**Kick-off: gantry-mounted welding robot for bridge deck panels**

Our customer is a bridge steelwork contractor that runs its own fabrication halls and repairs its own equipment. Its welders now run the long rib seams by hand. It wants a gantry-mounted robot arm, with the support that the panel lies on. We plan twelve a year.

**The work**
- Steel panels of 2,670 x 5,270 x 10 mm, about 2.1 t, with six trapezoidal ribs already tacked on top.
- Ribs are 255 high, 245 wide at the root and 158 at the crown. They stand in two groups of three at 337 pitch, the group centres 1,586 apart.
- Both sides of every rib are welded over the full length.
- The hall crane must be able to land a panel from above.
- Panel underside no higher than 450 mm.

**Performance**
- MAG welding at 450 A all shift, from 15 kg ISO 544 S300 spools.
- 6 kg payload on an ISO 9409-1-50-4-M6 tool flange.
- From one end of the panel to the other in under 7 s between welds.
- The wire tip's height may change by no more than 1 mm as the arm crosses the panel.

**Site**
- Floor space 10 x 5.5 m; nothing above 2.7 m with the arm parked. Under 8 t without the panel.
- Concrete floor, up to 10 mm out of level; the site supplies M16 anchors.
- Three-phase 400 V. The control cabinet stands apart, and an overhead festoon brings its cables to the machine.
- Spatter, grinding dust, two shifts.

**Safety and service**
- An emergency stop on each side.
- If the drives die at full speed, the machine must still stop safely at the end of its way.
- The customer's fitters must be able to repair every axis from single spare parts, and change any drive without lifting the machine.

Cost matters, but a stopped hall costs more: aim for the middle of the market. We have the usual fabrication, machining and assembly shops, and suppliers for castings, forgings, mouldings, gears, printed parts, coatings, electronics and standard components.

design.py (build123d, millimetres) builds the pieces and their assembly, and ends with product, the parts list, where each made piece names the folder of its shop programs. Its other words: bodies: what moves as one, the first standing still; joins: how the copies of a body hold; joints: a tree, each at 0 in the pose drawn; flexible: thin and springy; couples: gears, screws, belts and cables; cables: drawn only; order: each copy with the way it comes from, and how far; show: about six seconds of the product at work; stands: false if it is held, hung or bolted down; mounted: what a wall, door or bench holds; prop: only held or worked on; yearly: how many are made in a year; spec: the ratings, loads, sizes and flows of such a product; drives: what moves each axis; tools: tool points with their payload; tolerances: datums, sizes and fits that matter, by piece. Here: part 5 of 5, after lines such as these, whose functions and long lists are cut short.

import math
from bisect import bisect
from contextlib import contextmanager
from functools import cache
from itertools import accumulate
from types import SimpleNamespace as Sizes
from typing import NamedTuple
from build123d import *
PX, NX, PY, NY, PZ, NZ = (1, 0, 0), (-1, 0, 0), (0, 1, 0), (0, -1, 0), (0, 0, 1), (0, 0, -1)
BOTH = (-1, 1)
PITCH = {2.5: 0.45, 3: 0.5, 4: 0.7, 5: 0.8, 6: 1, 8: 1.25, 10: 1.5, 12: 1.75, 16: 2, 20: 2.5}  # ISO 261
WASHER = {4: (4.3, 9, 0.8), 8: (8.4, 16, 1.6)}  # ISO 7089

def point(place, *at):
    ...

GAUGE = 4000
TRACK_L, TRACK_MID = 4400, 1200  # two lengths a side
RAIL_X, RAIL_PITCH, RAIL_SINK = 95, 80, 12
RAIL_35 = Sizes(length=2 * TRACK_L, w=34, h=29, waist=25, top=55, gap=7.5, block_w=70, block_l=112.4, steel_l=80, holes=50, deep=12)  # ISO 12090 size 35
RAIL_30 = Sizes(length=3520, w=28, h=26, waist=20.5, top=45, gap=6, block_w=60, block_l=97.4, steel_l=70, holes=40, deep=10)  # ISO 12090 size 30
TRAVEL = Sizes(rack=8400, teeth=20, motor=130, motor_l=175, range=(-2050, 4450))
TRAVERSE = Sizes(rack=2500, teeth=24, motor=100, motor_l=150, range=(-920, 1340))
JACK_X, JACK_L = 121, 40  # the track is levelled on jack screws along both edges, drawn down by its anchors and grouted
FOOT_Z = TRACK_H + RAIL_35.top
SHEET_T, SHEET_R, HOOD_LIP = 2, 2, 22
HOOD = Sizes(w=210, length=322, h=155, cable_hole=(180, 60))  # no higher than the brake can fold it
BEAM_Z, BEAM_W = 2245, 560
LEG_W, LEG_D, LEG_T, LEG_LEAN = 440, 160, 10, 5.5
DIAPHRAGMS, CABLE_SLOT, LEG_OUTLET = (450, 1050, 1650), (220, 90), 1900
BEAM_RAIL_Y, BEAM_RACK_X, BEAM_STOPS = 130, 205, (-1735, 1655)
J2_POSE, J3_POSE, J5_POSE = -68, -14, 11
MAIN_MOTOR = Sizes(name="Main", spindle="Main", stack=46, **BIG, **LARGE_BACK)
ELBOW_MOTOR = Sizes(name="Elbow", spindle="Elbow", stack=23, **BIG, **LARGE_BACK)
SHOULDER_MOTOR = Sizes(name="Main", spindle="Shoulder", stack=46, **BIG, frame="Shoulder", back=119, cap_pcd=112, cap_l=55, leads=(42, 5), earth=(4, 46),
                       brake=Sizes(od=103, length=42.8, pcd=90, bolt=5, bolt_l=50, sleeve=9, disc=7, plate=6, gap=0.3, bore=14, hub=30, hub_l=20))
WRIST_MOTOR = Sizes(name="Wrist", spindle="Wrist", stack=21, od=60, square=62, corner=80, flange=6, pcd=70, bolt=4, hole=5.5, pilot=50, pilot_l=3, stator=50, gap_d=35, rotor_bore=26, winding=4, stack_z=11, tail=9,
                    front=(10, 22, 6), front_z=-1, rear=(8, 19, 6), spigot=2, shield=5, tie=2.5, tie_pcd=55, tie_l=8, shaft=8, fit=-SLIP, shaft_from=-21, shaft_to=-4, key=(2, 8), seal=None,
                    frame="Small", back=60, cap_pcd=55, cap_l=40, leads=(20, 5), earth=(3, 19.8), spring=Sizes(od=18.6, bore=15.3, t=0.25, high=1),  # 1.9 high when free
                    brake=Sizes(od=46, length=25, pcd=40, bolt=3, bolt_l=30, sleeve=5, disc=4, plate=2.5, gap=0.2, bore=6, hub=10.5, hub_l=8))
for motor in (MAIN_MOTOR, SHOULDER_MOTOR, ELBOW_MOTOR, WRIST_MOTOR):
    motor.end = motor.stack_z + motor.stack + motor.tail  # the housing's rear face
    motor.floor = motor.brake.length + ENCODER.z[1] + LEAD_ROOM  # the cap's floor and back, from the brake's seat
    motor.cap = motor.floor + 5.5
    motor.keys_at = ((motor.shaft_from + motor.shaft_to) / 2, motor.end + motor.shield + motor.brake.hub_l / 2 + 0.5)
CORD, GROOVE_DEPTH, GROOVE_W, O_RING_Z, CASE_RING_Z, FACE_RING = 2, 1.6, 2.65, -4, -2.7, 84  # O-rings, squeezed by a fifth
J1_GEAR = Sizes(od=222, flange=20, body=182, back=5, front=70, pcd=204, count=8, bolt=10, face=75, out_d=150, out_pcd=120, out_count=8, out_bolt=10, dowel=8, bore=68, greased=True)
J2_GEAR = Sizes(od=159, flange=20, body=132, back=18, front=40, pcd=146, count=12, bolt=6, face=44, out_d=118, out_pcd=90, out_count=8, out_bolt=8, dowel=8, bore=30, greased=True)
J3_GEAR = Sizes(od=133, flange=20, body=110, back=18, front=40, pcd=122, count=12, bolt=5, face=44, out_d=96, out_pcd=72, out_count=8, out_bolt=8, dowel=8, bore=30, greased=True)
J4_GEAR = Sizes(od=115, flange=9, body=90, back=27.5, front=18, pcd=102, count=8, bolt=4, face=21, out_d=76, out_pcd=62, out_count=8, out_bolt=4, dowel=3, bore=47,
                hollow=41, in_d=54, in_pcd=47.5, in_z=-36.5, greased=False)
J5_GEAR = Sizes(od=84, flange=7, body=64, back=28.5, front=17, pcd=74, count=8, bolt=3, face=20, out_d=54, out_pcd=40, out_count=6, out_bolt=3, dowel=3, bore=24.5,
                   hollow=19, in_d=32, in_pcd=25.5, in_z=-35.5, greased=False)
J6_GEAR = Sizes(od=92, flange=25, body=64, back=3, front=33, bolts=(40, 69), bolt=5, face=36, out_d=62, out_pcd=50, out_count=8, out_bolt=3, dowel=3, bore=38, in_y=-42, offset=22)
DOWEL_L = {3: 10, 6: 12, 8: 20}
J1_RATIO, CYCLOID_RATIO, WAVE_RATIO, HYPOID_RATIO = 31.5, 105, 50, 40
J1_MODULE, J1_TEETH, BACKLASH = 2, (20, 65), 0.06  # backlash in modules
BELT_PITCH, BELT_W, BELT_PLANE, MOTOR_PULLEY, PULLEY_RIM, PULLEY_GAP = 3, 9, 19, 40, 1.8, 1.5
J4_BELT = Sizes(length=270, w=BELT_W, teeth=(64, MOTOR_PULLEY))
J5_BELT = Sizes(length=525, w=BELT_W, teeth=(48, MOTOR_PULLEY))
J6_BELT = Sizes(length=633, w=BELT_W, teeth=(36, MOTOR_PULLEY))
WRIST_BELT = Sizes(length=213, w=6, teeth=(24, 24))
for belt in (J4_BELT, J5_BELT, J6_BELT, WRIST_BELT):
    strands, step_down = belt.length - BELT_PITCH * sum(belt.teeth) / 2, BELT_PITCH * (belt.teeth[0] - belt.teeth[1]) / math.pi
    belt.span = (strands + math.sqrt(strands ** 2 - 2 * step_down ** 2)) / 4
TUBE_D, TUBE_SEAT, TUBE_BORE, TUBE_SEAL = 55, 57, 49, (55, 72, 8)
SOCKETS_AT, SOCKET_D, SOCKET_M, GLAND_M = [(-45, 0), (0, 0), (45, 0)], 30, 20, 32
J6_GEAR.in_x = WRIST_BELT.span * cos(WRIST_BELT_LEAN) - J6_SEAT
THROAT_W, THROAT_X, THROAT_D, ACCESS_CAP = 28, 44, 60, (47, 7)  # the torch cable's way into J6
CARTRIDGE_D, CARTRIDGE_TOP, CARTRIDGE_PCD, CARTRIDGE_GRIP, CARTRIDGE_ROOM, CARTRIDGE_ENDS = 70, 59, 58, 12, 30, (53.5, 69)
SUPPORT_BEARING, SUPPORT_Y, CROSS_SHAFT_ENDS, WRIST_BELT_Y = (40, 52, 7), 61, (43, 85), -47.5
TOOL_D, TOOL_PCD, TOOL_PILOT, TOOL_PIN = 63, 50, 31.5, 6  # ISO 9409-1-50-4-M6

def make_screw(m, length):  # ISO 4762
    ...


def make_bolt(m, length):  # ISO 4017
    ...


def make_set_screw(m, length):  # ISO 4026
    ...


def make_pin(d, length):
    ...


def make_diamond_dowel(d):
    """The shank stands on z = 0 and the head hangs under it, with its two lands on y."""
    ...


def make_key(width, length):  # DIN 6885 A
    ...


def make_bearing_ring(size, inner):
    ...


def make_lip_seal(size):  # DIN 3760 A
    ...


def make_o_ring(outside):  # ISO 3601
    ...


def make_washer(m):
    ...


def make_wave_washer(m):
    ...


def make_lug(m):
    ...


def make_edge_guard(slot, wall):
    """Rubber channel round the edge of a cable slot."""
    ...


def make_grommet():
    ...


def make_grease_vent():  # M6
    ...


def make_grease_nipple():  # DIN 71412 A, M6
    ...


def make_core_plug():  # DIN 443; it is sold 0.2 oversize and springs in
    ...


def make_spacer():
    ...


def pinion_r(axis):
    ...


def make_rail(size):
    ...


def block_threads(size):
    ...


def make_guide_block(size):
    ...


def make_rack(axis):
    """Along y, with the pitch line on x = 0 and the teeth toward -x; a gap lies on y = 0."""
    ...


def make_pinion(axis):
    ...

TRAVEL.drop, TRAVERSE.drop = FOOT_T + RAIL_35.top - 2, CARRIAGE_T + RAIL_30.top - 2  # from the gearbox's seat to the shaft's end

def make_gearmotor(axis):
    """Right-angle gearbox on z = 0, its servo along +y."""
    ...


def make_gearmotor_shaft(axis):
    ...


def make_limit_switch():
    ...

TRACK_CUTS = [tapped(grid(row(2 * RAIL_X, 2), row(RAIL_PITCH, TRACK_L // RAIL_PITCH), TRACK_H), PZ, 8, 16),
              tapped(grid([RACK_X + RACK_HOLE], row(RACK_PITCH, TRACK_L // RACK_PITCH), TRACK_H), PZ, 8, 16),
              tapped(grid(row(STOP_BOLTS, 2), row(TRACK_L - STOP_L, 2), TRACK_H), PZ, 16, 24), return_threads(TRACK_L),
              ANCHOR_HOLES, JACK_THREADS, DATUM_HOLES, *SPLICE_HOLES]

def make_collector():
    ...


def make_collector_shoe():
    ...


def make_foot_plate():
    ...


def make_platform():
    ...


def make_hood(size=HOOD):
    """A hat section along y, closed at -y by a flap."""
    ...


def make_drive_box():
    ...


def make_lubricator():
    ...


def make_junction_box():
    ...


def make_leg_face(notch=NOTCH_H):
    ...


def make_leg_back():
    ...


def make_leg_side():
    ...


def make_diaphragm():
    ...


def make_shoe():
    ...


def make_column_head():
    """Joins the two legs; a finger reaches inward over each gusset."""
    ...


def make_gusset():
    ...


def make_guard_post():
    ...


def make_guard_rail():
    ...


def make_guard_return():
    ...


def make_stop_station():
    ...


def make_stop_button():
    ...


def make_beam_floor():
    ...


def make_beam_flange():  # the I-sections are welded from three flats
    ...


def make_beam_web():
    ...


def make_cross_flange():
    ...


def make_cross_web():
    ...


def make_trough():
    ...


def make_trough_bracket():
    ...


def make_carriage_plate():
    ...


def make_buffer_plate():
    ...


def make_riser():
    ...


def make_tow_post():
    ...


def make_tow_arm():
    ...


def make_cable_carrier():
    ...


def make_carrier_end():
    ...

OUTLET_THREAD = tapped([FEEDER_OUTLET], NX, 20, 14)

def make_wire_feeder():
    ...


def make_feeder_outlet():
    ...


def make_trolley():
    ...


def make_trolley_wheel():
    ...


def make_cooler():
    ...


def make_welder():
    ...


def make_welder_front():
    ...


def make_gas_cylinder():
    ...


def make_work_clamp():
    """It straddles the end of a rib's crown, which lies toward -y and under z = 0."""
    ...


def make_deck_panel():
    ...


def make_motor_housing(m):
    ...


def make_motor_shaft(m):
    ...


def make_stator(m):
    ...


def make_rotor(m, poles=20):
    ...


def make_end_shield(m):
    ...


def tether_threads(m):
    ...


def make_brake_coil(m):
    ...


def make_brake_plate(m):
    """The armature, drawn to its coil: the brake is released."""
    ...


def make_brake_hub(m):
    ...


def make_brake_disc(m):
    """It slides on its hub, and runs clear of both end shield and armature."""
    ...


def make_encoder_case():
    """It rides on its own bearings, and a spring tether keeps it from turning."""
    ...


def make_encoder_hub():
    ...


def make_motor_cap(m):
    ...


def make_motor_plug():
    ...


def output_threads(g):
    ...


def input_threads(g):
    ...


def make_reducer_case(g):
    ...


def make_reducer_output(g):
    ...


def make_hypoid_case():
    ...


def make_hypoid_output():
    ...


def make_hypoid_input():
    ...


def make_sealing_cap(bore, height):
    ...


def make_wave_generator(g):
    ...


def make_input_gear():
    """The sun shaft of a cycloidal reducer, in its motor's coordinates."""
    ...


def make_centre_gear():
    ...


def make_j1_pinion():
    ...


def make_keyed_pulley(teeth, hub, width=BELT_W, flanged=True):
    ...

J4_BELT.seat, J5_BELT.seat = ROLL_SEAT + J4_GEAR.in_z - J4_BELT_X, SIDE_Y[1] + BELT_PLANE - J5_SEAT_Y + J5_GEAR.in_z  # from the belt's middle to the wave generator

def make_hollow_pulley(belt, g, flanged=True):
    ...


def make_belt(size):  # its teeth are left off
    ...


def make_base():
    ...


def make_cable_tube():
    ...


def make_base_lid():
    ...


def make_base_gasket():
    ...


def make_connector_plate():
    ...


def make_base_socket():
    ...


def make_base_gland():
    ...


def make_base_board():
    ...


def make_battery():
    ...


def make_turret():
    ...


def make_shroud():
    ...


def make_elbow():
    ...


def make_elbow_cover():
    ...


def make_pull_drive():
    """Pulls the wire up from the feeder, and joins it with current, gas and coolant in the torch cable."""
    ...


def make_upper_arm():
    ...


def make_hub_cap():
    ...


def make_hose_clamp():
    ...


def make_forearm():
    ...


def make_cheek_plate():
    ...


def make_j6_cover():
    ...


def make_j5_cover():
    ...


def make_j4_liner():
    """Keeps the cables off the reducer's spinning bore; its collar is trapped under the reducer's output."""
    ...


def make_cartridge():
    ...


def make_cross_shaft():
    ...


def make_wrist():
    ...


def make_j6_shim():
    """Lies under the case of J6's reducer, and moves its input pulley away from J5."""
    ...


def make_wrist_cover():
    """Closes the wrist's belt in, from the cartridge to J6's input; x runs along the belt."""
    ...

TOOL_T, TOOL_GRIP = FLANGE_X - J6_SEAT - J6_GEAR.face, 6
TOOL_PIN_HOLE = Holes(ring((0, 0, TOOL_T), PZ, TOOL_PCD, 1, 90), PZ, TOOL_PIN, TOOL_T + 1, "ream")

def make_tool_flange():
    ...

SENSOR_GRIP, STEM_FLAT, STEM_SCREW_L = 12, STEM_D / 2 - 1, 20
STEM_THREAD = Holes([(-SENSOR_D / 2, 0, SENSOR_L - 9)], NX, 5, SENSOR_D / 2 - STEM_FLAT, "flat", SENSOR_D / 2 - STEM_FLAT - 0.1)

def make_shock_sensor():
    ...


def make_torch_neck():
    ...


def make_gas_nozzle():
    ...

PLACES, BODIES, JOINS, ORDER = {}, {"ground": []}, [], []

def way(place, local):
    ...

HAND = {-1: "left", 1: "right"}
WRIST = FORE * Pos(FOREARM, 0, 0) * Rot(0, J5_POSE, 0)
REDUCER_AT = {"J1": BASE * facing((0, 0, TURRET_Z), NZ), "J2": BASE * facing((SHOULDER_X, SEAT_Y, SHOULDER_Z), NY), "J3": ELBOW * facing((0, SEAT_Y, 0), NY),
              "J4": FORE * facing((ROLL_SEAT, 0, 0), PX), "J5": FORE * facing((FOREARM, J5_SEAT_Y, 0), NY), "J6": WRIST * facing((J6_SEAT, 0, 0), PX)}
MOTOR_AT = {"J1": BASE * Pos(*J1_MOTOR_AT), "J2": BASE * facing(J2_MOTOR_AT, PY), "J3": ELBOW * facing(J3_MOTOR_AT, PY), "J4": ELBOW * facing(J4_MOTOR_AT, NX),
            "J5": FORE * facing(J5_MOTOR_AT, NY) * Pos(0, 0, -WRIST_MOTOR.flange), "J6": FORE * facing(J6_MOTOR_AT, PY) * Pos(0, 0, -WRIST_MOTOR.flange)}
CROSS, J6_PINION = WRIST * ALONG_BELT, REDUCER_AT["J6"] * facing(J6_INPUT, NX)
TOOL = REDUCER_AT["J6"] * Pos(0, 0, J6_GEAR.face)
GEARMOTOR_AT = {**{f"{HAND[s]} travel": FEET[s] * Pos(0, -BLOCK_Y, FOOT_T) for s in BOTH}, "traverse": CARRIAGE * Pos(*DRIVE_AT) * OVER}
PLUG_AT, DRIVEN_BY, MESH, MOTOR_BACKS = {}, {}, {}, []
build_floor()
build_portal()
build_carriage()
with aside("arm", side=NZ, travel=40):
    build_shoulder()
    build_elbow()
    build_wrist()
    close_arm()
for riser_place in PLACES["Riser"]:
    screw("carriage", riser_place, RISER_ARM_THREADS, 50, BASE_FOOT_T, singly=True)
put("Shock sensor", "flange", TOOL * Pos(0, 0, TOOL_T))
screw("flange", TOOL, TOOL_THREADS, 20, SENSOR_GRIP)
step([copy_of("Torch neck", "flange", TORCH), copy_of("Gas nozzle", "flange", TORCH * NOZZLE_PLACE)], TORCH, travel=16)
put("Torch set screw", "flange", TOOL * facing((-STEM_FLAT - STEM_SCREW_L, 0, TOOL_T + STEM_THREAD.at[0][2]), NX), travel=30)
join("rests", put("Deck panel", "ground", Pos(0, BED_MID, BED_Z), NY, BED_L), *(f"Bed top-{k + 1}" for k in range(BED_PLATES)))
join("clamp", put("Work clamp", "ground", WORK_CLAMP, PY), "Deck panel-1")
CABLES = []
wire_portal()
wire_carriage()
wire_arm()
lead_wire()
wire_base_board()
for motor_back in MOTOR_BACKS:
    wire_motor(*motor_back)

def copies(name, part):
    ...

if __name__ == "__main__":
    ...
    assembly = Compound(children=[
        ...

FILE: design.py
        *copies("Work lug", make_lug(10)),  # Work lug
        *copies("Travel block", make_guide_block(RAIL_35)),  # Travel block
        *copies("Platform", make_platform()),  # Platform
        *copies("Limit switch", make_limit_switch()),  # Limit switch
        *copies("Collector", make_collector()),  # Collector
        *copies("Collector shoe", make_collector_shoe()),  # Collector shoe
        *copies("Travel gearmotor", make_gearmotor(TRAVEL)),  # Travel gearmotor
        *copies("Travel gearmotor shaft", make_gearmotor_shaft(TRAVEL)),  # Travel gearmotor shaft
        *copies("Travel pinion", make_pinion(TRAVEL)),  # Travel pinion
        *copies("Lubricator", make_lubricator()),  # Lubricator
        *copies("Junction box", make_junction_box()),  # Junction box
        *copies("Portal earth lug", make_lug(6)),  # Portal earth lug
        *copies("Foot hood", make_hood()),  # Foot hood
        *copies("Hood edge guard", make_edge_guard(HOOD.cable_hole, SHEET_T)),  # Hood edge guard
        *copies("Column head", make_column_head()),  # Column head
        *copies("Leg back", make_leg_back()),  # Leg back
        *copies("Diaphragm", make_diaphragm()),  # Diaphragm
        *copies("Leg side", make_leg_side()),  # Leg side
        *copies("Leg face", make_leg_face()),  # Leg face
        *copies("Shoe", make_shoe()),  # Shoe
        *copies("Gusset", make_gusset()),  # Gusset
        *copies("Guard rail", make_guard_rail()),  # Guard rail
        *copies("Guard return", make_guard_return()),  # Guard return
        *copies("Guard post", make_guard_post()),  # Guard post
        *copies("Shoe bolt", make_bolt(20, 40)),  # Shoe bolt
        *copies("Emergency stop", make_stop_station()),  # Emergency stop
        *copies("Emergency stop button", make_stop_button()),  # Emergency stop button
        *copies("Leg edge guard", make_edge_guard(CABLE_SLOT, LEG_T)),  # Leg edge guard
        *copies("Foot plate", make_foot_plate()),  # Foot plate
        *copies("Beam floor", make_beam_floor()),  # Beam floor
        *copies("Beam flange", make_beam_flange()),  # Beam flange
        *copies("Cross flange", make_cross_flange()),  # Cross flange
        *copies("Beam web", make_beam_web()),  # Beam web
        *copies("Cross web", make_cross_web()),  # Cross web
        *copies("Traverse rail", make_rail(RAIL_30)),  # Traverse rail
        *copies("Traverse rack", make_rack(TRAVERSE)),  # Traverse rack
        *copies("Traverse block", make_guide_block(RAIL_30)),  # Traverse block
        *copies("Head bolt", make_bolt(16, 35)),  # Head bolt
        *copies("Cable trough", make_trough()),  # Cable trough
        *copies("Trough bracket", make_trough_bracket()),  # Trough bracket
        *copies("Carrier end", make_carrier_end()),  # Carrier end
        *copies("Trolley wheel", make_trolley_wheel()),  # Trolley wheel
        *copies("Trolley", make_trolley()),  # Trolley
        *copies("Cooler", make_cooler()),  # Cooler
        *copies("Welder", make_welder()),  # Welder
        *copies("Welder front", make_welder_front()),  # Welder front
        *copies("Gas cylinder", make_gas_cylinder()),  # Gas cylinder
        *copies("Carriage plate", make_carriage_plate()),  # Carriage plate
        *copies("Riser", make_riser()),  # Riser
        *copies("Buffer plate", make_buffer_plate()),  # Buffer plate
        *copies("Dowel 8", make_pin(8, DOWEL_L[8])),  # Dowel 8
        *copies("Traverse gearmotor", make_gearmotor(TRAVERSE)),  # Traverse gearmotor
        *copies("Traverse gearmotor shaft", make_gearmotor_shaft(TRAVERSE)),  # Traverse gearmotor shaft
        *copies("Traverse pinion", make_pinion(TRAVERSE)),  # Traverse pinion
        *copies("Drive box", make_drive_box()),  # Drive box
        *copies("Tow post", make_tow_post()),  # Tow post
        *copies("Tow arm", make_tow_arm()),  # Tow arm
        *copies("Cable carrier", make_cable_carrier()),  # Cable carrier
        *copies("Feeder outlet", make_feeder_outlet()),  # Feeder outlet
        *copies("Wire feeder", make_wire_feeder()),  # Wire feeder
        *copies("Base", make_base()),  # Base
        *copies("Cable tube", make_cable_tube()),  # Cable tube
        *copies("Turret", make_turret()),  # Turret
        *copies("Tube seal", make_lip_seal(TUBE_SEAL)),  # Tube seal
        *copies("J1 reducer case", make_reducer_case(J1_GEAR)),  # J1 reducer case
        *copies("J1 reducer output", make_reducer_output(J1_GEAR)),  # J1 reducer output
        *copies("J1 centre gear", make_centre_gear()),  # J1 centre gear
        *copies("J1 O ring", make_o_ring(J1_GEAR.body)),  # J1 O ring
        *copies("Face O ring", make_o_ring(FACE_RING)),  # Face O ring
        *copies("Main motor housing", make_motor_housing(MAIN_MOTOR)),  # Main motor housing
        *copies("Main stator", make_stator(MAIN_MOTOR)),  # Main stator
        *copies("Main motor shaft", make_motor_shaft(MAIN_MOTOR)),  # Main motor shaft
        *copies("Main rotor", make_rotor(MAIN_MOTOR)),  # Main rotor
        *copies("Bearing 6004 inner", make_bearing_ring(MAIN_MOTOR.front, True)),  # Bearing 6004 inner
        *copies("Bearing 6004 outer", make_bearing_ring(MAIN_MOTOR.front, False)),  # Bearing 6004 outer
        *copies("Bearing 6002 inner", make_bearing_ring(MAIN_MOTOR.rear, True)),  # Bearing 6002 inner
        *copies("Bearing 6002 outer", make_bearing_ring(MAIN_MOTOR.rear, False)),  # Bearing 6002 outer
        *copies("Wave washer 32", make_wave_washer(MAIN_MOTOR)),  # Wave washer 32
        *copies("Large end shield", make_end_shield(MAIN_MOTOR)),  # Large end shield
        *copies("Motor seal", make_lip_seal(MAIN_MOTOR.seal)),  # Motor seal
        *copies("Motor O ring", make_o_ring(MAIN_MOTOR.pilot)),  # Motor O ring
        *copies("Key 5x16", make_key(*MAIN_MOTOR.key)),  # Key 5x16
        *copies("Large brake disc", make_brake_disc(MAIN_MOTOR)),  # Large brake disc
        *copies("Large brake hub", make_brake_hub(MAIN_MOTOR)),  # Large brake hub
        *copies("Large brake plate", make_brake_plate(MAIN_MOTOR)),  # Large brake plate
        *copies("Large brake coil", make_brake_coil(MAIN_MOTOR)),  # Large brake coil
        *copies("Large motor cap", make_motor_cap(MAIN_MOTOR)),  # Large motor cap
        *copies("Motor plug", make_motor_plug()),  # Motor plug
        *copies("Encoder case", make_encoder_case()),  # Encoder case
        *copies("Encoder hub", make_encoder_hub()),  # Encoder hub
        *copies("J1 pinion", make_j1_pinion()),  # J1 pinion
        *copies("J2 reducer case", make_reducer_case(J2_GEAR)),  # J2 reducer case
        *copies("J2 reducer output", make_reducer_output(J2_GEAR)),  # J2 reducer output
        *copies("J2 O ring", make_o_ring(J2_GEAR.body)),  # J2 O ring
        *copies("Sealing cap", make_sealing_cap(J2_GEAR.bore, 5)),  # Sealing cap
        *copies("Shoulder motor shaft", make_motor_shaft(SHOULDER_MOTOR)),  # Shoulder motor shaft
        *copies("Shoulder end shield", make_end_shield(SHOULDER_MOTOR)),  # Shoulder end shield
        *copies("Shoulder brake disc", make_brake_disc(SHOULDER_MOTOR)),  # Shoulder brake disc
        *copies("Shoulder brake hub", make_brake_hub(SHOULDER_MOTOR)),  # Shoulder brake hub
        *copies("Shoulder brake plate", make_brake_plate(SHOULDER_MOTOR)),  # Shoulder brake plate
        *copies("Shoulder brake coil", make_brake_coil(SHOULDER_MOTOR)),  # Shoulder brake coil
        *copies("Shoulder motor cap", make_motor_cap(SHOULDER_MOTOR)),  # Shoulder motor cap
        *copies("J2 input gear", make_input_gear()),  # J2 input gear
        *copies("Grease nipple", make_grease_nipple()),  # Grease nipple
        *copies("Grease vent", make_grease_vent()),  # Grease vent
        *copies("Upper arm", make_upper_arm()),  # Upper arm
        *copies("Core plug", make_core_plug()),  # Core plug
        *copies("Washer M8", make_washer(8)),  # Washer M8
        *copies("Elbow", make_elbow()),  # Elbow
        *copies("J3 reducer case", make_reducer_case(J3_GEAR)),  # J3 reducer case
        *copies("J3 reducer output", make_reducer_output(J3_GEAR)),  # J3 reducer output
        *copies("J3 O ring", make_o_ring(J3_GEAR.body)),  # J3 O ring
        *copies("Elbow motor housing", make_motor_housing(ELBOW_MOTOR)),  # Elbow motor housing
        *copies("Elbow stator", make_stator(ELBOW_MOTOR)),  # Elbow stator
        *copies("Elbow motor shaft", make_motor_shaft(ELBOW_MOTOR)),  # Elbow motor shaft
        *copies("Elbow rotor", make_rotor(ELBOW_MOTOR)),  # Elbow rotor
        *copies("J3 input gear", make_input_gear()),  # J3 input gear
        *copies("J4 reducer case", make_reducer_case(J4_GEAR)),  # J4 reducer case
        *copies("J4 reducer output", make_reducer_output(J4_GEAR)),  # J4 reducer output
        *copies("J4 wave generator", make_wave_generator(J4_GEAR)),  # J4 wave generator
        *copies("Diamond dowel 8", make_diamond_dowel(8)),  # Diamond dowel 8
        *copies("Diamond dowel 3", make_diamond_dowel(3)),  # Diamond dowel 3
        *copies("J4 pulley", make_hollow_pulley(J4_BELT, J4_GEAR)),  # J4 pulley
        *copies("Wrist motor housing", make_motor_housing(WRIST_MOTOR)),  # Wrist motor housing
        *copies("Wrist stator", make_stator(WRIST_MOTOR)),  # Wrist stator
        *copies("Wrist motor shaft", make_motor_shaft(WRIST_MOTOR)),  # Wrist motor shaft
        *copies("Wrist rotor", make_rotor(WRIST_MOTOR)),  # Wrist rotor
        *copies("Bearing 6900 inner", make_bearing_ring(WRIST_MOTOR.front, True)),  # Bearing 6900 inner
        *copies("Bearing 6900 outer", make_bearing_ring(WRIST_MOTOR.front, False)),  # Bearing 6900 outer
        *copies("Bearing 698 inner", make_bearing_ring(WRIST_MOTOR.rear, True)),  # Bearing 698 inner
        *copies("Bearing 698 outer", make_bearing_ring(WRIST_MOTOR.rear, False)),  # Bearing 698 outer
        *copies("Wave washer 19", make_wave_washer(WRIST_MOTOR)),  # Wave washer 19
        *copies("Small end shield", make_end_shield(WRIST_MOTOR)),  # Small end shield
        *copies("Key 2x8", make_key(*WRIST_MOTOR.key)),  # Key 2x8
        *copies("Small brake disc", make_brake_disc(WRIST_MOTOR)),  # Small brake disc
        *copies("Small brake hub", make_brake_hub(WRIST_MOTOR)),  # Small brake hub
        *copies("Small brake plate", make_brake_plate(WRIST_MOTOR)),  # Small brake plate
        *copies("Small brake coil", make_brake_coil(WRIST_MOTOR)),  # Small brake coil
        *copies("Small motor cap", make_motor_cap(WRIST_MOTOR)),  # Small motor cap
        *copies("J4 belt", make_belt(J4_BELT)),  # J4 belt
        *copies("Pull drive", make_pull_drive()),  # Pull drive
        *copies("Washer M4", make_washer(4)),  # Washer M4
        *copies("Forearm", make_forearm()),  # Forearm
        *copies("J4 liner", make_j4_liner()),  # J4 liner
        *copies("Wrist", make_wrist()),  # Wrist
        *copies("J5 reducer case", make_reducer_case(J5_GEAR)),  # J5 reducer case
        *copies("J5 reducer output", make_reducer_output(J5_GEAR)),  # J5 reducer output
        *copies("J5 wave generator", make_wave_generator(J5_GEAR)),  # J5 wave generator
        *copies("J5 pulley", make_hollow_pulley(J5_BELT, J5_GEAR, flanged=False)),  # J5 pulley
        *copies("Access cap", make_sealing_cap(*ACCESS_CAP)),  # Access cap
        *copies("J6 reducer case", make_hypoid_case()),  # J6 reducer case
        *copies("J6 reducer output", make_hypoid_output()),  # J6 reducer output
        *copies("J6 input shaft", make_hypoid_input()),  # J6 input shaft
        *copies("Cartridge", make_cartridge()),  # Cartridge
        *copies("Bearing 6808 inner", make_bearing_ring(SUPPORT_BEARING, True)),  # Bearing 6808 inner
        *copies("Bearing 6808 outer", make_bearing_ring(SUPPORT_BEARING, False)),  # Bearing 6808 outer
        *copies("Cross shaft", make_cross_shaft()),  # Cross shaft
        *copies("Wrist pulley", make_keyed_pulley(WRIST_BELT.teeth[0], CARTRIDGE_ENDS[0] + WRIST_BELT_Y, WRIST_BELT.w)),  # Wrist pulley
        *copies("Wrist belt", make_belt(WRIST_BELT)),  # Wrist belt
        *copies("J6 shim", make_j6_shim()),  # J6 shim
        *copies("Wrist cover", make_wrist_cover()),  # Wrist cover
        *copies("Dowel 6", make_pin(6, DOWEL_L[6])),  # Dowel 6
        *copies("Cheek plate", make_cheek_plate()),  # Cheek plate
        *copies("J6 pulley", make_keyed_pulley(J6_BELT.teeth[0], 10, flanged=False)),  # J6 pulley
        *copies("Motor pulley", make_keyed_pulley(MOTOR_PULLEY, 9)),  # Motor pulley
        *copies("J6 belt", make_belt(J6_BELT)),  # J6 belt
        *copies("J5 belt", make_belt(J5_BELT)),  # J5 belt
        *copies("Tool flange", make_tool_flange()),  # Tool flange
        *copies("Hub cap", make_hub_cap()),  # Hub cap
        *copies("Shroud", make_shroud()),  # Shroud
        *copies("Hose clamp", make_hose_clamp()),  # Hose clamp
        *copies("Elbow cover", make_elbow_cover()),  # Elbow cover
        *copies("J6 cover", make_j6_cover()),  # J6 cover
        *copies("J5 cover", make_j5_cover()),  # J5 cover
        *copies("Connector plate", make_connector_plate()),  # Connector plate
        *copies("Base gland", make_base_gland()),  # Base gland
        *copies("Base socket", make_base_socket()),  # Base socket
        *copies("Earth lug M3", make_lug(3)),  # Earth lug M3
        *copies("Earth lug M4", make_lug(4)),  # Earth lug M4
        *copies("Spacer", make_spacer()),  # Spacer
        *copies("Base board", make_base_board()),  # Base board
        *copies("Encoder battery", make_battery()),  # Encoder battery
        *copies("Base gasket", make_base_gasket()),  # Base gasket
        *copies("Base lid", make_base_lid()),  # Base lid
        *copies("Grommet", make_grommet()),  # Grommet
        *copies("Shock sensor", make_shock_sensor()),  # Shock sensor
        *copies("Torch neck", make_torch_neck()),  # Torch neck
        *copies("Gas nozzle", make_gas_nozzle()),  # Gas nozzle
        *copies("Torch set screw", make_set_screw(5, STEM_SCREW_L)),  # Torch set screw
        *copies("Deck panel", make_deck_panel()),  # Deck panel
        *copies("Work clamp", make_work_clamp()),  # Work clamp
        *copies("Screw M2.5x5", make_screw(2.5, 5)),  # Screw M2.5x5
        *copies("Screw M2.5x8", make_screw(2.5, 8)),  # Screw M2.5x8
        *copies("Screw M2.5x40", make_screw(2.5, 40)),  # Screw M2.5x40
        *copies("Screw M3x6", make_screw(3, 6)),  # Screw M3x6
        *copies("Screw M3x8", make_screw(3, 8)),  # Screw M3x8
        *copies("Screw M3x10", make_screw(3, 10)),  # Screw M3x10
        *copies("Screw M3x12", make_screw(3, 12)),  # Screw M3x12
        *copies("Screw M3x14", make_screw(3, 14)),  # Screw M3x14
        *copies("Screw M3x30", make_screw(3, 30)),  # Screw M3x30
        *copies("Screw M3x45", make_screw(3, 45)),  # Screw M3x45
        *copies("Screw M3x55", make_screw(3, 55)),  # Screw M3x55
        *copies("Screw M4x6", make_screw(4, 6)),  # Screw M4x6
        *copies("Screw M4x8", make_screw(4, 8)),  # Screw M4x8
        *copies("Screw M4x10", make_screw(4, 10)),  # Screw M4x10
        *copies("Screw M4x12", make_screw(4, 12)),  # Screw M4x12
        *copies("Screw M4x14", make_screw(4, 14)),  # Screw M4x14
        *copies("Screw M4x16", make_screw(4, 16)),  # Screw M4x16
        *copies("Screw M4x20", make_screw(4, 20)),  # Screw M4x20
        *copies("Screw M4x25", make_screw(4, 25)),  # Screw M4x25
        *copies("Screw M4x35", make_screw(4, 35)),  # Screw M4x35
        *copies("Screw M5x12", make_screw(5, 12)),  # Screw M5x12
        *copies("Screw M5x16", make_screw(5, 16)),  # Screw M5x16
        *copies("Screw M5x30", make_screw(5, 30)),  # Screw M5x30
        *copies("Screw M5x35", make_screw(5, 35)),  # Screw M5x35
        *copies("Screw M5x50", make_screw(5, 50)),  # Screw M5x50
        *copies("Screw M6x16", make_screw(6, 16)),  # Screw M6x16
        *copies("Screw M6x20", make_screw(6, 20)),  # Screw M6x20
        *copies("Screw M6x30", make_screw(6, 30)),  # Screw M6x30
        *copies("Screw M6x60", make_screw(6, 60)),  # Screw M6x60
        *copies("Screw M8x25", make_screw(8, 25)),  # Screw M8x25
        *copies("Screw M8x30", make_screw(8, 30)),  # Screw M8x30
        *copies("Screw M8x45", make_screw(8, 45)),  # Screw M8x45
        *copies("Screw M8x50", make_screw(8, 50)),  # Screw M8x50
        *copies("Screw M8x65", make_screw(8, 65)),  # Screw M8x65
        *copies("Screw M10x20", make_screw(10, 20)),  # Screw M10x20
        *copies("Screw M10x35", make_screw(10, 35)),  # Screw M10x35
        *copies("Screw M16x50", make_screw(16, 50)),  # Screw M16x50
        *copies("Screw M16x70", make_screw(16, 70)),  # Screw M16x70
        *copies("Screw M16x150", make_screw(16, 150)),  # Screw M16x150
    ])

YELLOW, DARK, BLUE = "#d9a21b paint", "#3b3b3d paint", "#1b2470 paint"
S235, SHEET, ALLOY, CAST_ALLOY, IRON = "mild steel S235", "steel DC01", "aluminium 6061-T6", "aluminium A356", "cast iron"
CONDUCTOR_RAIL = "tinned copper conductor rail 30 x 8 in an insulating shroud, 600 A, jointed to 8800"


def made(material, finish, *names):
    return {name: {"folder": name.lower().replace(" ", "_"), "material": material, "finish": finish} for name in names}


def female(*groups):
    return [{"male": False, "d": h.d, "pitch": PITCH[h.d], "from": at, "to": tuple(Vector(at) - Vector(h.out) * h.thread)} for h in groups for at in h.at]


def male(d, pitch, length):
    return [{"male": True, "d": d, "pitch": pitch, "from": (0, 0, 0), "to": (0, 0, -length)}]


def unit(sold_as, material, *parts):
    """A bought unit; each part is (name, finish, grams) and perhaps its threads."""
    return {name: {"bought": sold_as, "material": material, "finish": finish, "grams": grams, **({"threads": more[0]} if more else {})} for name, finish, grams, *more in parts}


def reducer(sold_as, name, g, case, output, *third):
    return unit(sold_as, "alloy steel", (f"{name} case", BLUE, case), (f"{name} output", "bright steel", output, female(output_threads(g))), third)


def brake(torque, m, coil, plate, disc, hub):
    b, name = m.brake, f"{m.frame} brake"
    return unit(f"spring-applied brake {torque} N m with a floating disc on a hexagon hub, 24 V, bore {b.bore}, {b.od} x {b.length}", "steel",
                (f"{name} coil", "zinc steel", coil, female(tether_threads(m))), (f"{name} plate", "grey steel", plate), (f"{name} disc", "black linings", disc), (f"{name} hub", "steel", hub))


def hinge(name, on, moves, place, axis=PZ, **more):
    return {"name": name, "type": "hinge", "on": on, "moves": moves, "at": point(place, 0, 0, 0), "axis": way(place, axis), **more}


def drive(joint, rated, peak, speed, by=None, **more):
    return {"joint": joint, "by": DRIVEN_BY[by or joint], "rated": rated, "peak": peak, "speed": speed, "brake": True, **more}


def couple(follows, driver, **more):
    return {"follows": follows, "drive": driver, "between": MESH[follows.removesuffix(" pinion")], **more}


product = {
    "name": "Gantry-mounted welding robot",
    "yearly": 12,
    "pieces": {
        **made(S235, YELLOW, "Track", "End stop", "Leg face", "Leg back", "Leg side", "Diaphragm", "Shoe", "Column head", "Gusset", "Trough bracket", "Beam floor", "Bed side", "Bed channel", "Bed foot"),
        **made(S235, DARK, "Foot plate", "Platform", "Guard post", "Guard rail", "Guard return", "Beam flange", "Beam web", "Cross flange", "Cross web", "Carriage plate", "Riser",
               "Tow post", "Tow arm", "Bed top", "Cable trough"),
        **made(SHEET, DARK, "Foot hood", "Drive box"),
        **made(SHEET, BLUE, "Base lid"),
        **made("rubber NBR", "black rubber", "Base gasket"),
        **made(IRON, BLUE, "Base", "Turret"),
        **made(CAST_ALLOY, BLUE, "Upper arm", "Elbow", "Forearm", "Wrist"),
        **made(S235, BLUE, "Connector plate"),
        **made("PA12", BLUE, "Shroud", "Hub cap", "Hose clamp", "Elbow cover", "J5 cover", "J6 cover", "Wrist cover", "Large motor cap", "Shoulder motor cap"),
        **made("PA12", "black plastic", "Small motor cap"),
        **made(ALLOY, BLUE, "Main motor housing", "Elbow motor housing", "Cheek plate"),
        **made(ALLOY, "black anodised aluminium", "Wrist motor housing", "Cartridge"),
        **made("steel C45", "blackened steel", "Tool flange"),
        **made("steel C45", "steel", "Main motor shaft", "Shoulder motor shaft", "Elbow motor shaft", "Wrist motor shaft", "Cross shaft", "Large end shield", "Shoulder end shield", "Small end shield", "Cable tube"),
        **made("case-hardening steel 16MnCr5", "steel", "J1 pinion"),
        **made("acetal (POM)", "white plastic", "J4 liner"),
        **made("FR4", "green", "Base board"),
        **made("stainless steel 304", "stainless steel", "J6 shim"),
        **made(S235, DARK, "Buffer plate"),
        **unit("profile rail 35, butt-jointed to 8800, with two carriages of 49.5 kN", "bearing steel", ("Travel rail", "ground steel", 55400), ("Travel block", "ground steel", 1450, female(block_threads(RAIL_35)))),
        **unit("profile rail 30, 3520 long, with two carriages of 38.7 kN", "bearing steel", ("Traverse rail", "ground steel", 15700), ("Traverse block", "ground steel", 880, female(block_threads(RAIL_30)))),
        **unit("hardened ground rack, pitch 10, 29 x 29, butt-jointed to 8400", "steel C45", ("Travel rack", "#6b7070 steel", 47500)),
        **unit("hardened ground rack, pitch 10, 29 x 29, butt-jointed to 2500", "steel C45", ("Traverse rack", "#6b7070 steel", 14100)),
        **unit("hardened ground pinion, pitch 10, 20 teeth, bore 25 with keyway", "case-hardening steel 16MnCr5", ("Travel pinion", "steel", 590)),
        **unit("hardened ground pinion, pitch 10, 24 teeth, bore 25 with keyway", "case-hardening steel 16MnCr5", ("Traverse pinion", "steel", 900)),
        **unit("servo motor 400 V 2 kW 6.4 N m with brake and absolute encoder, on a right-angle planetary gearbox 10 to 1", "steel", ("Travel gearmotor", "black paint", 17500), ("Travel gearmotor shaft", "steel", 1200)),
        **unit("servo motor 400 V 1 kW 3.2 N m with brake and absolute encoder, on a right-angle planetary gearbox 10 to 1", "steel", ("Traverse gearmotor", "black paint", 12000), ("Traverse gearmotor shaft", "steel", 950)),
        **reducer("hollow cycloidal reducer size 50, 31.5 to 1, 490 N m, with main bearings, seal and centre gear", "J1 reducer", J1_GEAR, 7400, 7200, "J1 centre gear", "steel", 2000),
        **reducer("cycloidal reducer size 42, 105 to 1, 412 N m, with main bearings, seal and input gear", "J2 reducer", J2_GEAR, 3300, 3000, "J2 input gear", "steel", 260),
        **reducer("cycloidal reducer size 25, 105 to 1, 245 N m, with main bearings, seal and input gear", "J3 reducer", J3_GEAR, 2100, 1700, "J3 input gear", "steel", 260),
        **reducer("strain wave reducer, large hollow shaft, size 25 with output pilot, 50 to 1, 22 N m, bore 41", "J4 reducer", J4_GEAR, 1200, 380, "J4 wave generator", "bright steel", 220, female(input_threads(J4_GEAR))),
        **reducer("strain wave reducer, hollow, size 17 with output pilot, 50 to 1, 16 N m, bore 19", "J5 reducer", J5_GEAR, 680, 200, "J5 wave generator", "bright steel", 120, female(input_threads(J5_GEAR))),
        **reducer("hollow hypoid reducer with crossed roller bearing, sealed and greased for life, 40 to 1, 14 N m, bore 38", "J6 reducer", J6_GEAR, 850, 380, "J6 input shaft", "steel", 12),
        **unit("frameless servo motor 85 x 46, bore 51, 4.8 N m, 400 V 1.5 kW", "laminated steel and copper", ("Main stator", "copper", 880), ("Main rotor", "nickel", 350)),
        **unit("frameless servo motor 85 x 23, bore 51, 2.4 N m, 400 V 750 W", "laminated steel and copper", ("Elbow stator", "copper", 460), ("Elbow rotor", "nickel", 190)),
        **unit("frameless servo motor 50 x 21, bore 26, 0.63 N m, 200 V 200 W", "laminated steel and copper", ("Wrist stator", "copper", 160), ("Wrist rotor", "nickel", 68)),
        **brake(4, MAIN_MOTOR, 613, 207, 50, 30),
        **brake(8, SHOULDER_MOTOR, 1008, 348, 80, 64),
        **brake(0.5, WRIST_MOTOR, 148, 29, 10, 3),
        **unit("absolute encoder 23 bit with battery-backed turn counter, 5 V, RS-485, 35 x 14, blind hollow shaft 6", "aluminium", ("Encoder case", "black plastic", 26), ("Encoder hub", "steel", 4)),
        **unit("timing pulley HTD 3M, 24 teeth, 6 mm belt, bore 8 with keyway", "aluminium", ("Wrist pulley", "aluminium", 9)),
        **unit("timing pulley HTD 3M, 64 teeth, 9 mm belt, flange mount 54", "aluminium", ("J4 pulley", "aluminium", 27)),
        **unit("timing pulley HTD 3M, 40 teeth, 9 mm belt, bore 8 with keyway", "aluminium", ("Motor pulley", "aluminium", 36)),
        **unit("timing pulley HTD 3M, 36 teeth, 9 mm belt, no rims, bore 8 with keyway", "aluminium", ("J6 pulley", "aluminium", 27)),
        **unit("timing pulley HTD 3M, 48 teeth, 9 mm belt, no rims, flange mount 32", "aluminium", ("J5 pulley", "aluminium", 28)),
        **{f"{name} belt": {"bought": f"timing belt round-tooth 3 mm, {b.w} wide, endless, {b.length} long, {b.length // BELT_PITCH} teeth", "material": "rubber", "finish": "black rubber", "grams": grams, "flexible": True}
           for name, b, grams in (("J4", J4_BELT, 6), ("J5", J5_BELT, 11), ("J6", J6_BELT, 13), ("Wrist", WRIST_BELT, 3))},
        **{f"Bearing {size} {part}": {"bought": f"BEARING {size}"} for size in ("6004", "6002", "6900", "698") for part in ("inner", "outer")},
        **unit("thin section bearing 40 x 52 x 7, radial, 3.4 kN", "bearing steel", ("Bearing 6808 inner", "steel", 13), ("Bearing 6808 outer", "steel", 20)),
        **unit("rotary shaft seal 20 x 35 x 7, type A, nbr", "rubber NBR", ("Motor seal", "black rubber", 7)),
        **unit("rotary shaft seal 55 x 72 x 8, type A, nbr", "rubber NBR", ("Tube seal", "black rubber", 21)),
        **{f"{name} O ring": {"bought": f"ORING {outside - 2 * CORD}x{CORD}"}
           for name, outside in (("Motor", MAIN_MOTOR.pilot), ("J1", J1_GEAR.body), ("J2", J2_GEAR.body), ("J3", J3_GEAR.body), ("Face", FACE_RING))},
        **{f"Washer M{m}": {"bought": f"ISO7089 M{m}"} for m in WASHER},
        "Wave washer 32": {"bought": "wave spring washer for bearing 6002, 31.6 x 26.4 x 0.4, 50 N", "material": "spring steel", "finish": "bright steel", "grams": 0.74, "flexible": True},
        "Wave washer 19": {"bought": "wave spring washer for bearing 698, 18.6 x 15.3 x 0.25, 25 N", "material": "spring steel", "finish": "bright steel", "grams": 0.17, "flexible": True},
        **unit("bore sealing cap 30 x 5, nbr", "rubber NBR", ("Sealing cap", "black rubber", 6)),
        **unit("bore sealing cap 47 x 7, nbr", "rubber NBR", ("Access cap", "black rubber", 14)),
        **unit("membrane grommet for a hole of 20 in 2 mm sheet", "rubber EPDM", ("Grommet", "black rubber", 2)),
        **unit("grease relief vent 0.3 bar, M6 stem", "steel", ("Grease vent", "zinc steel", 3, male(6, 1, 5.5))),
        **unit("parallel key DIN6885 A 5 x 5 x 16, steel C45", "steel C45", ("Key 5x16", "steel", 3)),
        **unit("parallel key DIN6885 A 2 x 2 x 8, steel C45", "steel C45", ("Key 2x8", "steel", 0.2)),
        **{f"Dowel {d}": {"bought": f"ISO2338 {d}x{DOWEL_L[d]}"} for d in (6, 8)},
        **unit("hardened ground diamond dowel pin 8 m6 x 20, head 7.98 x 9", "bearing steel 100Cr6", ("Diamond dowel 8", "ground steel", 6.6)),
        **unit("hardened ground diamond dowel pin 3 m6 x 10, head 2.98 x 4", "bearing steel 100Cr6", ("Diamond dowel 3", "ground steel", 0.47)),
        **{name: {"bought": name.replace("Screw", "ISO4762"), "finish": "blackened steel"} for name in PLACES if name.startswith("Screw")},
        "Shoe bolt": {"bought": "ISO4017 M20x40"},
        "Head bolt": {"bought": "ISO4017 M16x35"},
        "Jack screw": {"bought": f"ISO4026 M10x{JACK_L}", "finish": "blackened steel"},
        "Torch set screw": {"bought": f"ISO4026 M5x{STEM_SCREW_L}", "finish": "blackened steel"},
        **unit("spacer sleeve 6 x 3.2 x 8", "aluminium", ("Spacer", "aluminium", 0.5)),
        **unit("cone-head lubricating nipple, M6 stem, 7 across flats", "steel", ("Grease nipple", "zinc steel", 3, male(6, 1, 5.5))),
        **unit("cup plug DIN 443, 32", "steel", ("Core plug", BLUE, 15)),
        **unit("keyed angled hybrid motor connector, 630 V 15 A, with a spigot of 10 for potting", "brass", ("Motor plug", "nickel", 28)),
        **unit("keyed circular bulkhead connector, 630 V 20 A, on an M20 x 1.5 stem", "brass", ("Base socket", "#20265a paint", 75, male(SOCKET_M, 1.5, 8))),
        **unit("brass cable gland M32 x 1.5, clamps 15 to 21", "brass", ("Base gland", "#20265a paint", 115, male(GLAND_M, 1.5, 8))),
        **unit(CONDUCTOR_RAIL, "copper", ("Return rail", "tin", 18800)),
        **unit(CONDUCTOR_RAIL, "PVC", ("Return rail shroud", "#d9a21b plastic", 1850)),
        **unit("sliding welding current collector 600 A, insulated holder with a sprung copper-graphite shoe", "copper", ("Collector", "black plastic", 1400), ("Collector shoe", "copper", 40)),
        **unit("tubular cable lug 120 mm2, M10", "copper", ("Work lug", "tin", 60)),
        **unit("bare ring terminal 16 mm2, M6", "copper", ("Portal earth lug", "tin", 4.9)),
        **unit("bare ring terminal 2.5 mm2, M4", "copper", ("Earth lug M4", "tin", 1.2)),
        **unit("bare ring terminal 1 mm2, M3", "copper", ("Earth lug M3", "tin", 0.3)),
        **unit("welding work clamp 600 A with screw spindle", "brass", ("Work clamp", "brass", 750)),
        **unit("rubber edge grommet strip for 2 mm sheet", "rubber EPDM", ("Hood edge guard", "black rubber", 14)),
        **unit("rubber edge grommet strip for 10 mm plate", "rubber EPDM", ("Leg edge guard", "black rubber", 34)),
        **unit("plastic cable carrier, 124 x 26 inside, bend radius 150, 31 links with the moving end's bracket", "PA6-GF30", ("Cable carrier", "black plastic", 2200)),
        **unit("fixed end bracket for a cable carrier 34 high", "steel", ("Carrier end", "zinc steel", 85)),
        **unit("lithium battery pack 3.6 V 8 Ah in a holder, primary, with fuse", "ABS", ("Encoder battery", "black plastic", 75)),
        **unit("cellular polyurethane crane buffer 80 x 80, 400 J, M12 stud", "polyurethane on steel", ("Buffer", "black rubber", 400, male(12, PITCH[12], 35))),
        **unit("hydraulic emergency shock absorber 64 x 75, 2040 J, with square flange", "steel", ("Shock absorber", "blackened steel", 3600), ("Shock absorber rod", "chrome", 800)),
        **unit("photoelectric limit switch 24 V, range adjustable to 1000 mm, normally closed", "zinc", ("Limit switch", "black paint", 45)),
        **unit("emergency stop station 68 x 68 with ears, 40 mm head, 2 NC", "PC", ("Emergency stop", "yellow plastic", 140), ("Emergency stop button", "red plastic", 30)),
        **unit("electric grease lubricator 24 V 10 W, 0.5 l, four outlets, with terminals", "aluminium", ("Lubricator", "grey paint", 1800)),
        **unit("terminal box IP65 with two heavy-duty sockets, 500 V 35 A", "steel", ("Junction box", DARK, 2600)),
        **unit("enclosed four-roll wire feeder 42 V 150 W with gas valve and a 15 kg spool of 1.2 mm wire", "ABS", ("Wire feeder", "#ece6df plastic", 22000, female(OUTLET_THREAD))),
        **unit("wire straightener with conduit coupling, M20 stem", "ABS", ("Feeder outlet", "black plastic", 120, male(20, PITCH[20], 12))),
        **unit("in-line pull drive 42 V 40 W for push-pull wire feed, with liquid-cooled 550 A torch connection", "aluminium", ("Pull drive", "black plastic", 650)),
        **unit("MIG/MAG welding set 400 V, 500 A at 100% duty, with cooler and trolley", "steel", ("Trolley", "black paint", 24000), ("Trolley wheel", "black rubber", 1200), ("Cooler", "black paint", 18000),
               ("Welder", "#a01820 paint", 36000), ("Welder front", "black plastic", 3000)),

        **unit("gas cylinder 10 l, 200 bar, argon with 20% CO2, with regulator", "steel", ("Gas cylinder", "#9a9a9c paint", 16000)),
        **unit("torch shock sensor 24 V, hollow, with insulating flange ISO 9409-1-50-4-M6", "aluminium", ("Shock sensor", "black paint", 450, female(STEM_THREAD))),
        **unit("liquid-cooled robot welding torch 550 A, bent neck", "copper and brass", ("Torch neck", "#77787a steel", 850), ("Gas nozzle", "#55565a steel", 60)),
        "Deck panel": {"bought": "the customer's bridge deck panel with six tacked ribs", "material": "structural steel S355", "finish": "bright steel", "prop": True},
    },
    "bodies": BODIES,
    "joins": JOINS,
    "joints": [
        {"name": "travel", "type": "slide", "on": "ground", "moves": "portal", "at": [GAUGE / 2 + RAIL_X, 0, FOOT_Z], "axis": PY, "range": TRAVEL.range},
        {"name": "traverse", "type": "slide", "on": "portal", "moves": "carriage", "at": [0, BEAM_RAIL_Y, BEAM_Z - RAIL_30.top], "axis": PX, "range": TRAVERSE.range},
        hinge("J1", "carriage", "turret", REDUCER_AT["J1"], NZ, range=[-170, 170]),
        hinge("J2", "turret", "upper arm", REDUCER_AT["J2"], NZ, range=[-90 - J2_POSE, 155 - J2_POSE]),  # the controller keeps arm and torch off the beam and the work
        hinge("J3", "upper arm", "elbow", REDUCER_AT["J3"], range=[-170 + J3_POSE, 245 + J3_POSE]),
        hinge("J4", "elbow", "forearm", REDUCER_AT["J4"], range=[-155, 155]),
        hinge("J5", "forearm", "wrist", WRIST, PY, range=[-135 - J5_POSE, 135 - J5_POSE]),
        hinge("J6", "wrist", "flange", TOOL, range=[-205, 205]),
        *(hinge(f"{name} pinion", "carriage" if name == "traverse" else "portal", f"{name} pinion", place) for name, place in GEARMOTOR_AT.items()),
        *(hinge(f"{joint} input", on, f"{joint} input", REDUCER_AT[joint]) for joint, on in (("J1", "turret"), ("J4", "elbow"), ("J5", "forearm"))),
        hinge("J6 input", "wrist", "J6 input", J6_PINION),
        hinge("cross shaft", "wrist", "cross shaft", CROSS),
        *(hinge(f"{joint} rotor", on, f"{joint} rotor", place) for (joint, place), on in zip(MOTOR_AT.items(), ("turret", "turret", "elbow", "elbow", "forearm", "forearm"))),
    ],
    "couples": [
        *(couple(f"{HAND[side]} travel pinion", "travel", ratio=-side * math.degrees(1 / pinion_r(TRAVEL))) for side in BOTH),
        couple("traverse pinion", "traverse", ratio=math.degrees(1 / pinion_r(TRAVERSE))),
        couple("J1 input", "J1", ratio=-J1_RATIO, unit=True),
        couple("J1 rotor", "J1 input", ratio=J1_TEETH[1] / J1_TEETH[0]),
        couple("J2 rotor", "J2", ratio=CYCLOID_RATIO, unit=True),
        couple("J3 rotor", "J3", ratio=CYCLOID_RATIO, unit=True),
        *(couple(f"{joint} input", joint, ratio=-WAVE_RATIO, unit=True) for joint in ("J4", "J5")),
        couple("J6 input", "J6", ratio=HYPOID_RATIO, unit=True),
        couple("J4 rotor", "J4 input", belt="J4 belt-1"),
        couple("J5 rotor", "J5 input", belt="J5 belt-1"),
        couple("cross shaft", "J6 input", belt="Wrist belt-1"),
        couple("J6 rotor", "cross shaft", belt="J6 belt-1"),  # it also turns with J5
    ],
    # Rated: motor torque x ratio x efficiency (0.9 planetary, 0.8 cycloidal, 0.65 hypoid, 0.97 a belt), or the reducer's rating if that is less. Travel has two drives, geared electronically.
    # Seals and grease first take 0.56, 0.27 and 0.05 N m at the inputs of J4, J5 and J6, which leaves them 21, 23 and 12.5.
    # Weight and payload ask 330 N m of J2, 135 of J3 and 10 of J4 and J5; their brakes hold 840, 420, 40 and 30.
    "drives": [drive("travel", 3600, 9000, 1000, "left travel"), drive("traverse", 750, 2000, 1200), drive("J1", 390, 980, 240), drive("J2", 400, 1000, 240), drive("J3", 200, 500, 230),
               drive("J4", 16, 45, 430), drive("J5", 16, 34, 430), drive("J6", 12, 34, 630, **{"with": "J5"})],
    "tools": [{"on": "Tool flange-1", "at": point(TOOL, 0, 0, TOOL_T), "payload_kg": 6}],
    # Supply, from the controller's cabinet, where each rail has its fuse, through the junction box on the platform:
    #   400 V servo channels: left and right travel (15 A peak each) and traverse (8 A), each by a hybrid cable of 12 with its brake and encoder;
    #     J1 and J2 (12 A) by the shoulder cable of 16 and the outer base socket; J3 (6 A) and, at 200 V, J4 to J6 (4.5 A) by the harness of 18 and the middle one.
    #   24 V 5 A: shoulder cable to the base board, which has a switch for each of the six brakes (3.6 A in all). A brake opens only while its own drive
    #     holds torque and says so on its release line, or by that drive's hold-to-run key. Closed at 33 V across its coil, it grips in about 20 ms.
    #   5 V 0.1 A from each drive to its encoder, with a terminated RS-485 pair of its own; no stop cuts it. With the mains off the encoders count turns on the battery.
    #   24 V 2 A: six limit switches, two lubricators and the shock sensor (through the torch cable). Both emergency stops lie in series in the two-channel
    #     stop circuit, of category 1: it cuts the arc, the drives brake, the safety relay takes the 24 V off all brakes, and 200 ms later the torque off all nine drives.
    #   400 V 35 A to the welder. Its 500 A (120 mm2), gas, coolant and 42 V go side by side through the carrier to the feeder, from there liquid-cooled through the
    #     base's gland to the pull drive, and on by the torch cable; the current returns by work clamp, work lead, return rail and collector.
    #   Protective earth has a lug on the platform and one in the arm's base, and goes on by a core of each motor's cable to its plug's shell and a screw in its end shield.
    # The hall's overhead festoon, which brings the cabinet's cables to the junction box, is left out with the cabinet and the cell's fence
    "cables": CABLES,
    "order": ORDER,
    "show": [
        {"move": {"travel": -1530, "traverse": 60}, "seconds": 2.5},
        {"move": {"traverse": -75, "J2": -1, "J3": -1.5, "J4": 2, "J5": -6, "J6": 16}, "seconds": 0.5},
        {"move": {"travel": 1900}, "seconds": 3.5, "steady": True},
        {"move": {"travel": 2150, "traverse": 330, "J1": 40, "J2": -18, "J3": -25, "J4": -30, "J5": 35, "J6": 40}, "seconds": 1},
        {"move": {"travel": 2490, "traverse": 480, "J1": 90, "J2": 10, "J3": 37.5, "J4": 38, "J5": 15, "J6": 79}, "seconds": 1},
        {"move": {"traverse": 604, "J2": 12}, "seconds": 0.5},
        {"move": {"travel": 0}, "seconds": 2.5, "steady": True},
    ],
    "tolerances": {  # the holes that bought rails, racks and tools must find
        "Track": {"features": [{"at": (x, y, z - 5), "d": threads.d, "position": 0.8}  # the outer ones of each row, so that errors of pitch don't add up
                               for threads in TRACK_CUTS[:2] for x, y, z in threads.at if abs(y) > TRACK_L / 3]},
        "Tool flange": {"features": [{"at": (x, y, TOOL_T / 2), "d": d, "position": 0.02} for (x, y, _), d in (((0, 0, 0), TOOL_PILOT), (TOOL_PIN_HOLE.at[0], TOOL_PIN))]},
    },
    "stands": False,
    "mounted": [f"{name}-{k + 1}" for name in ("Track", "Bed foot") for k in range(len(PLACES[name]))],
    "spec": {"grams": 7_000_000, "volts": 400},
}
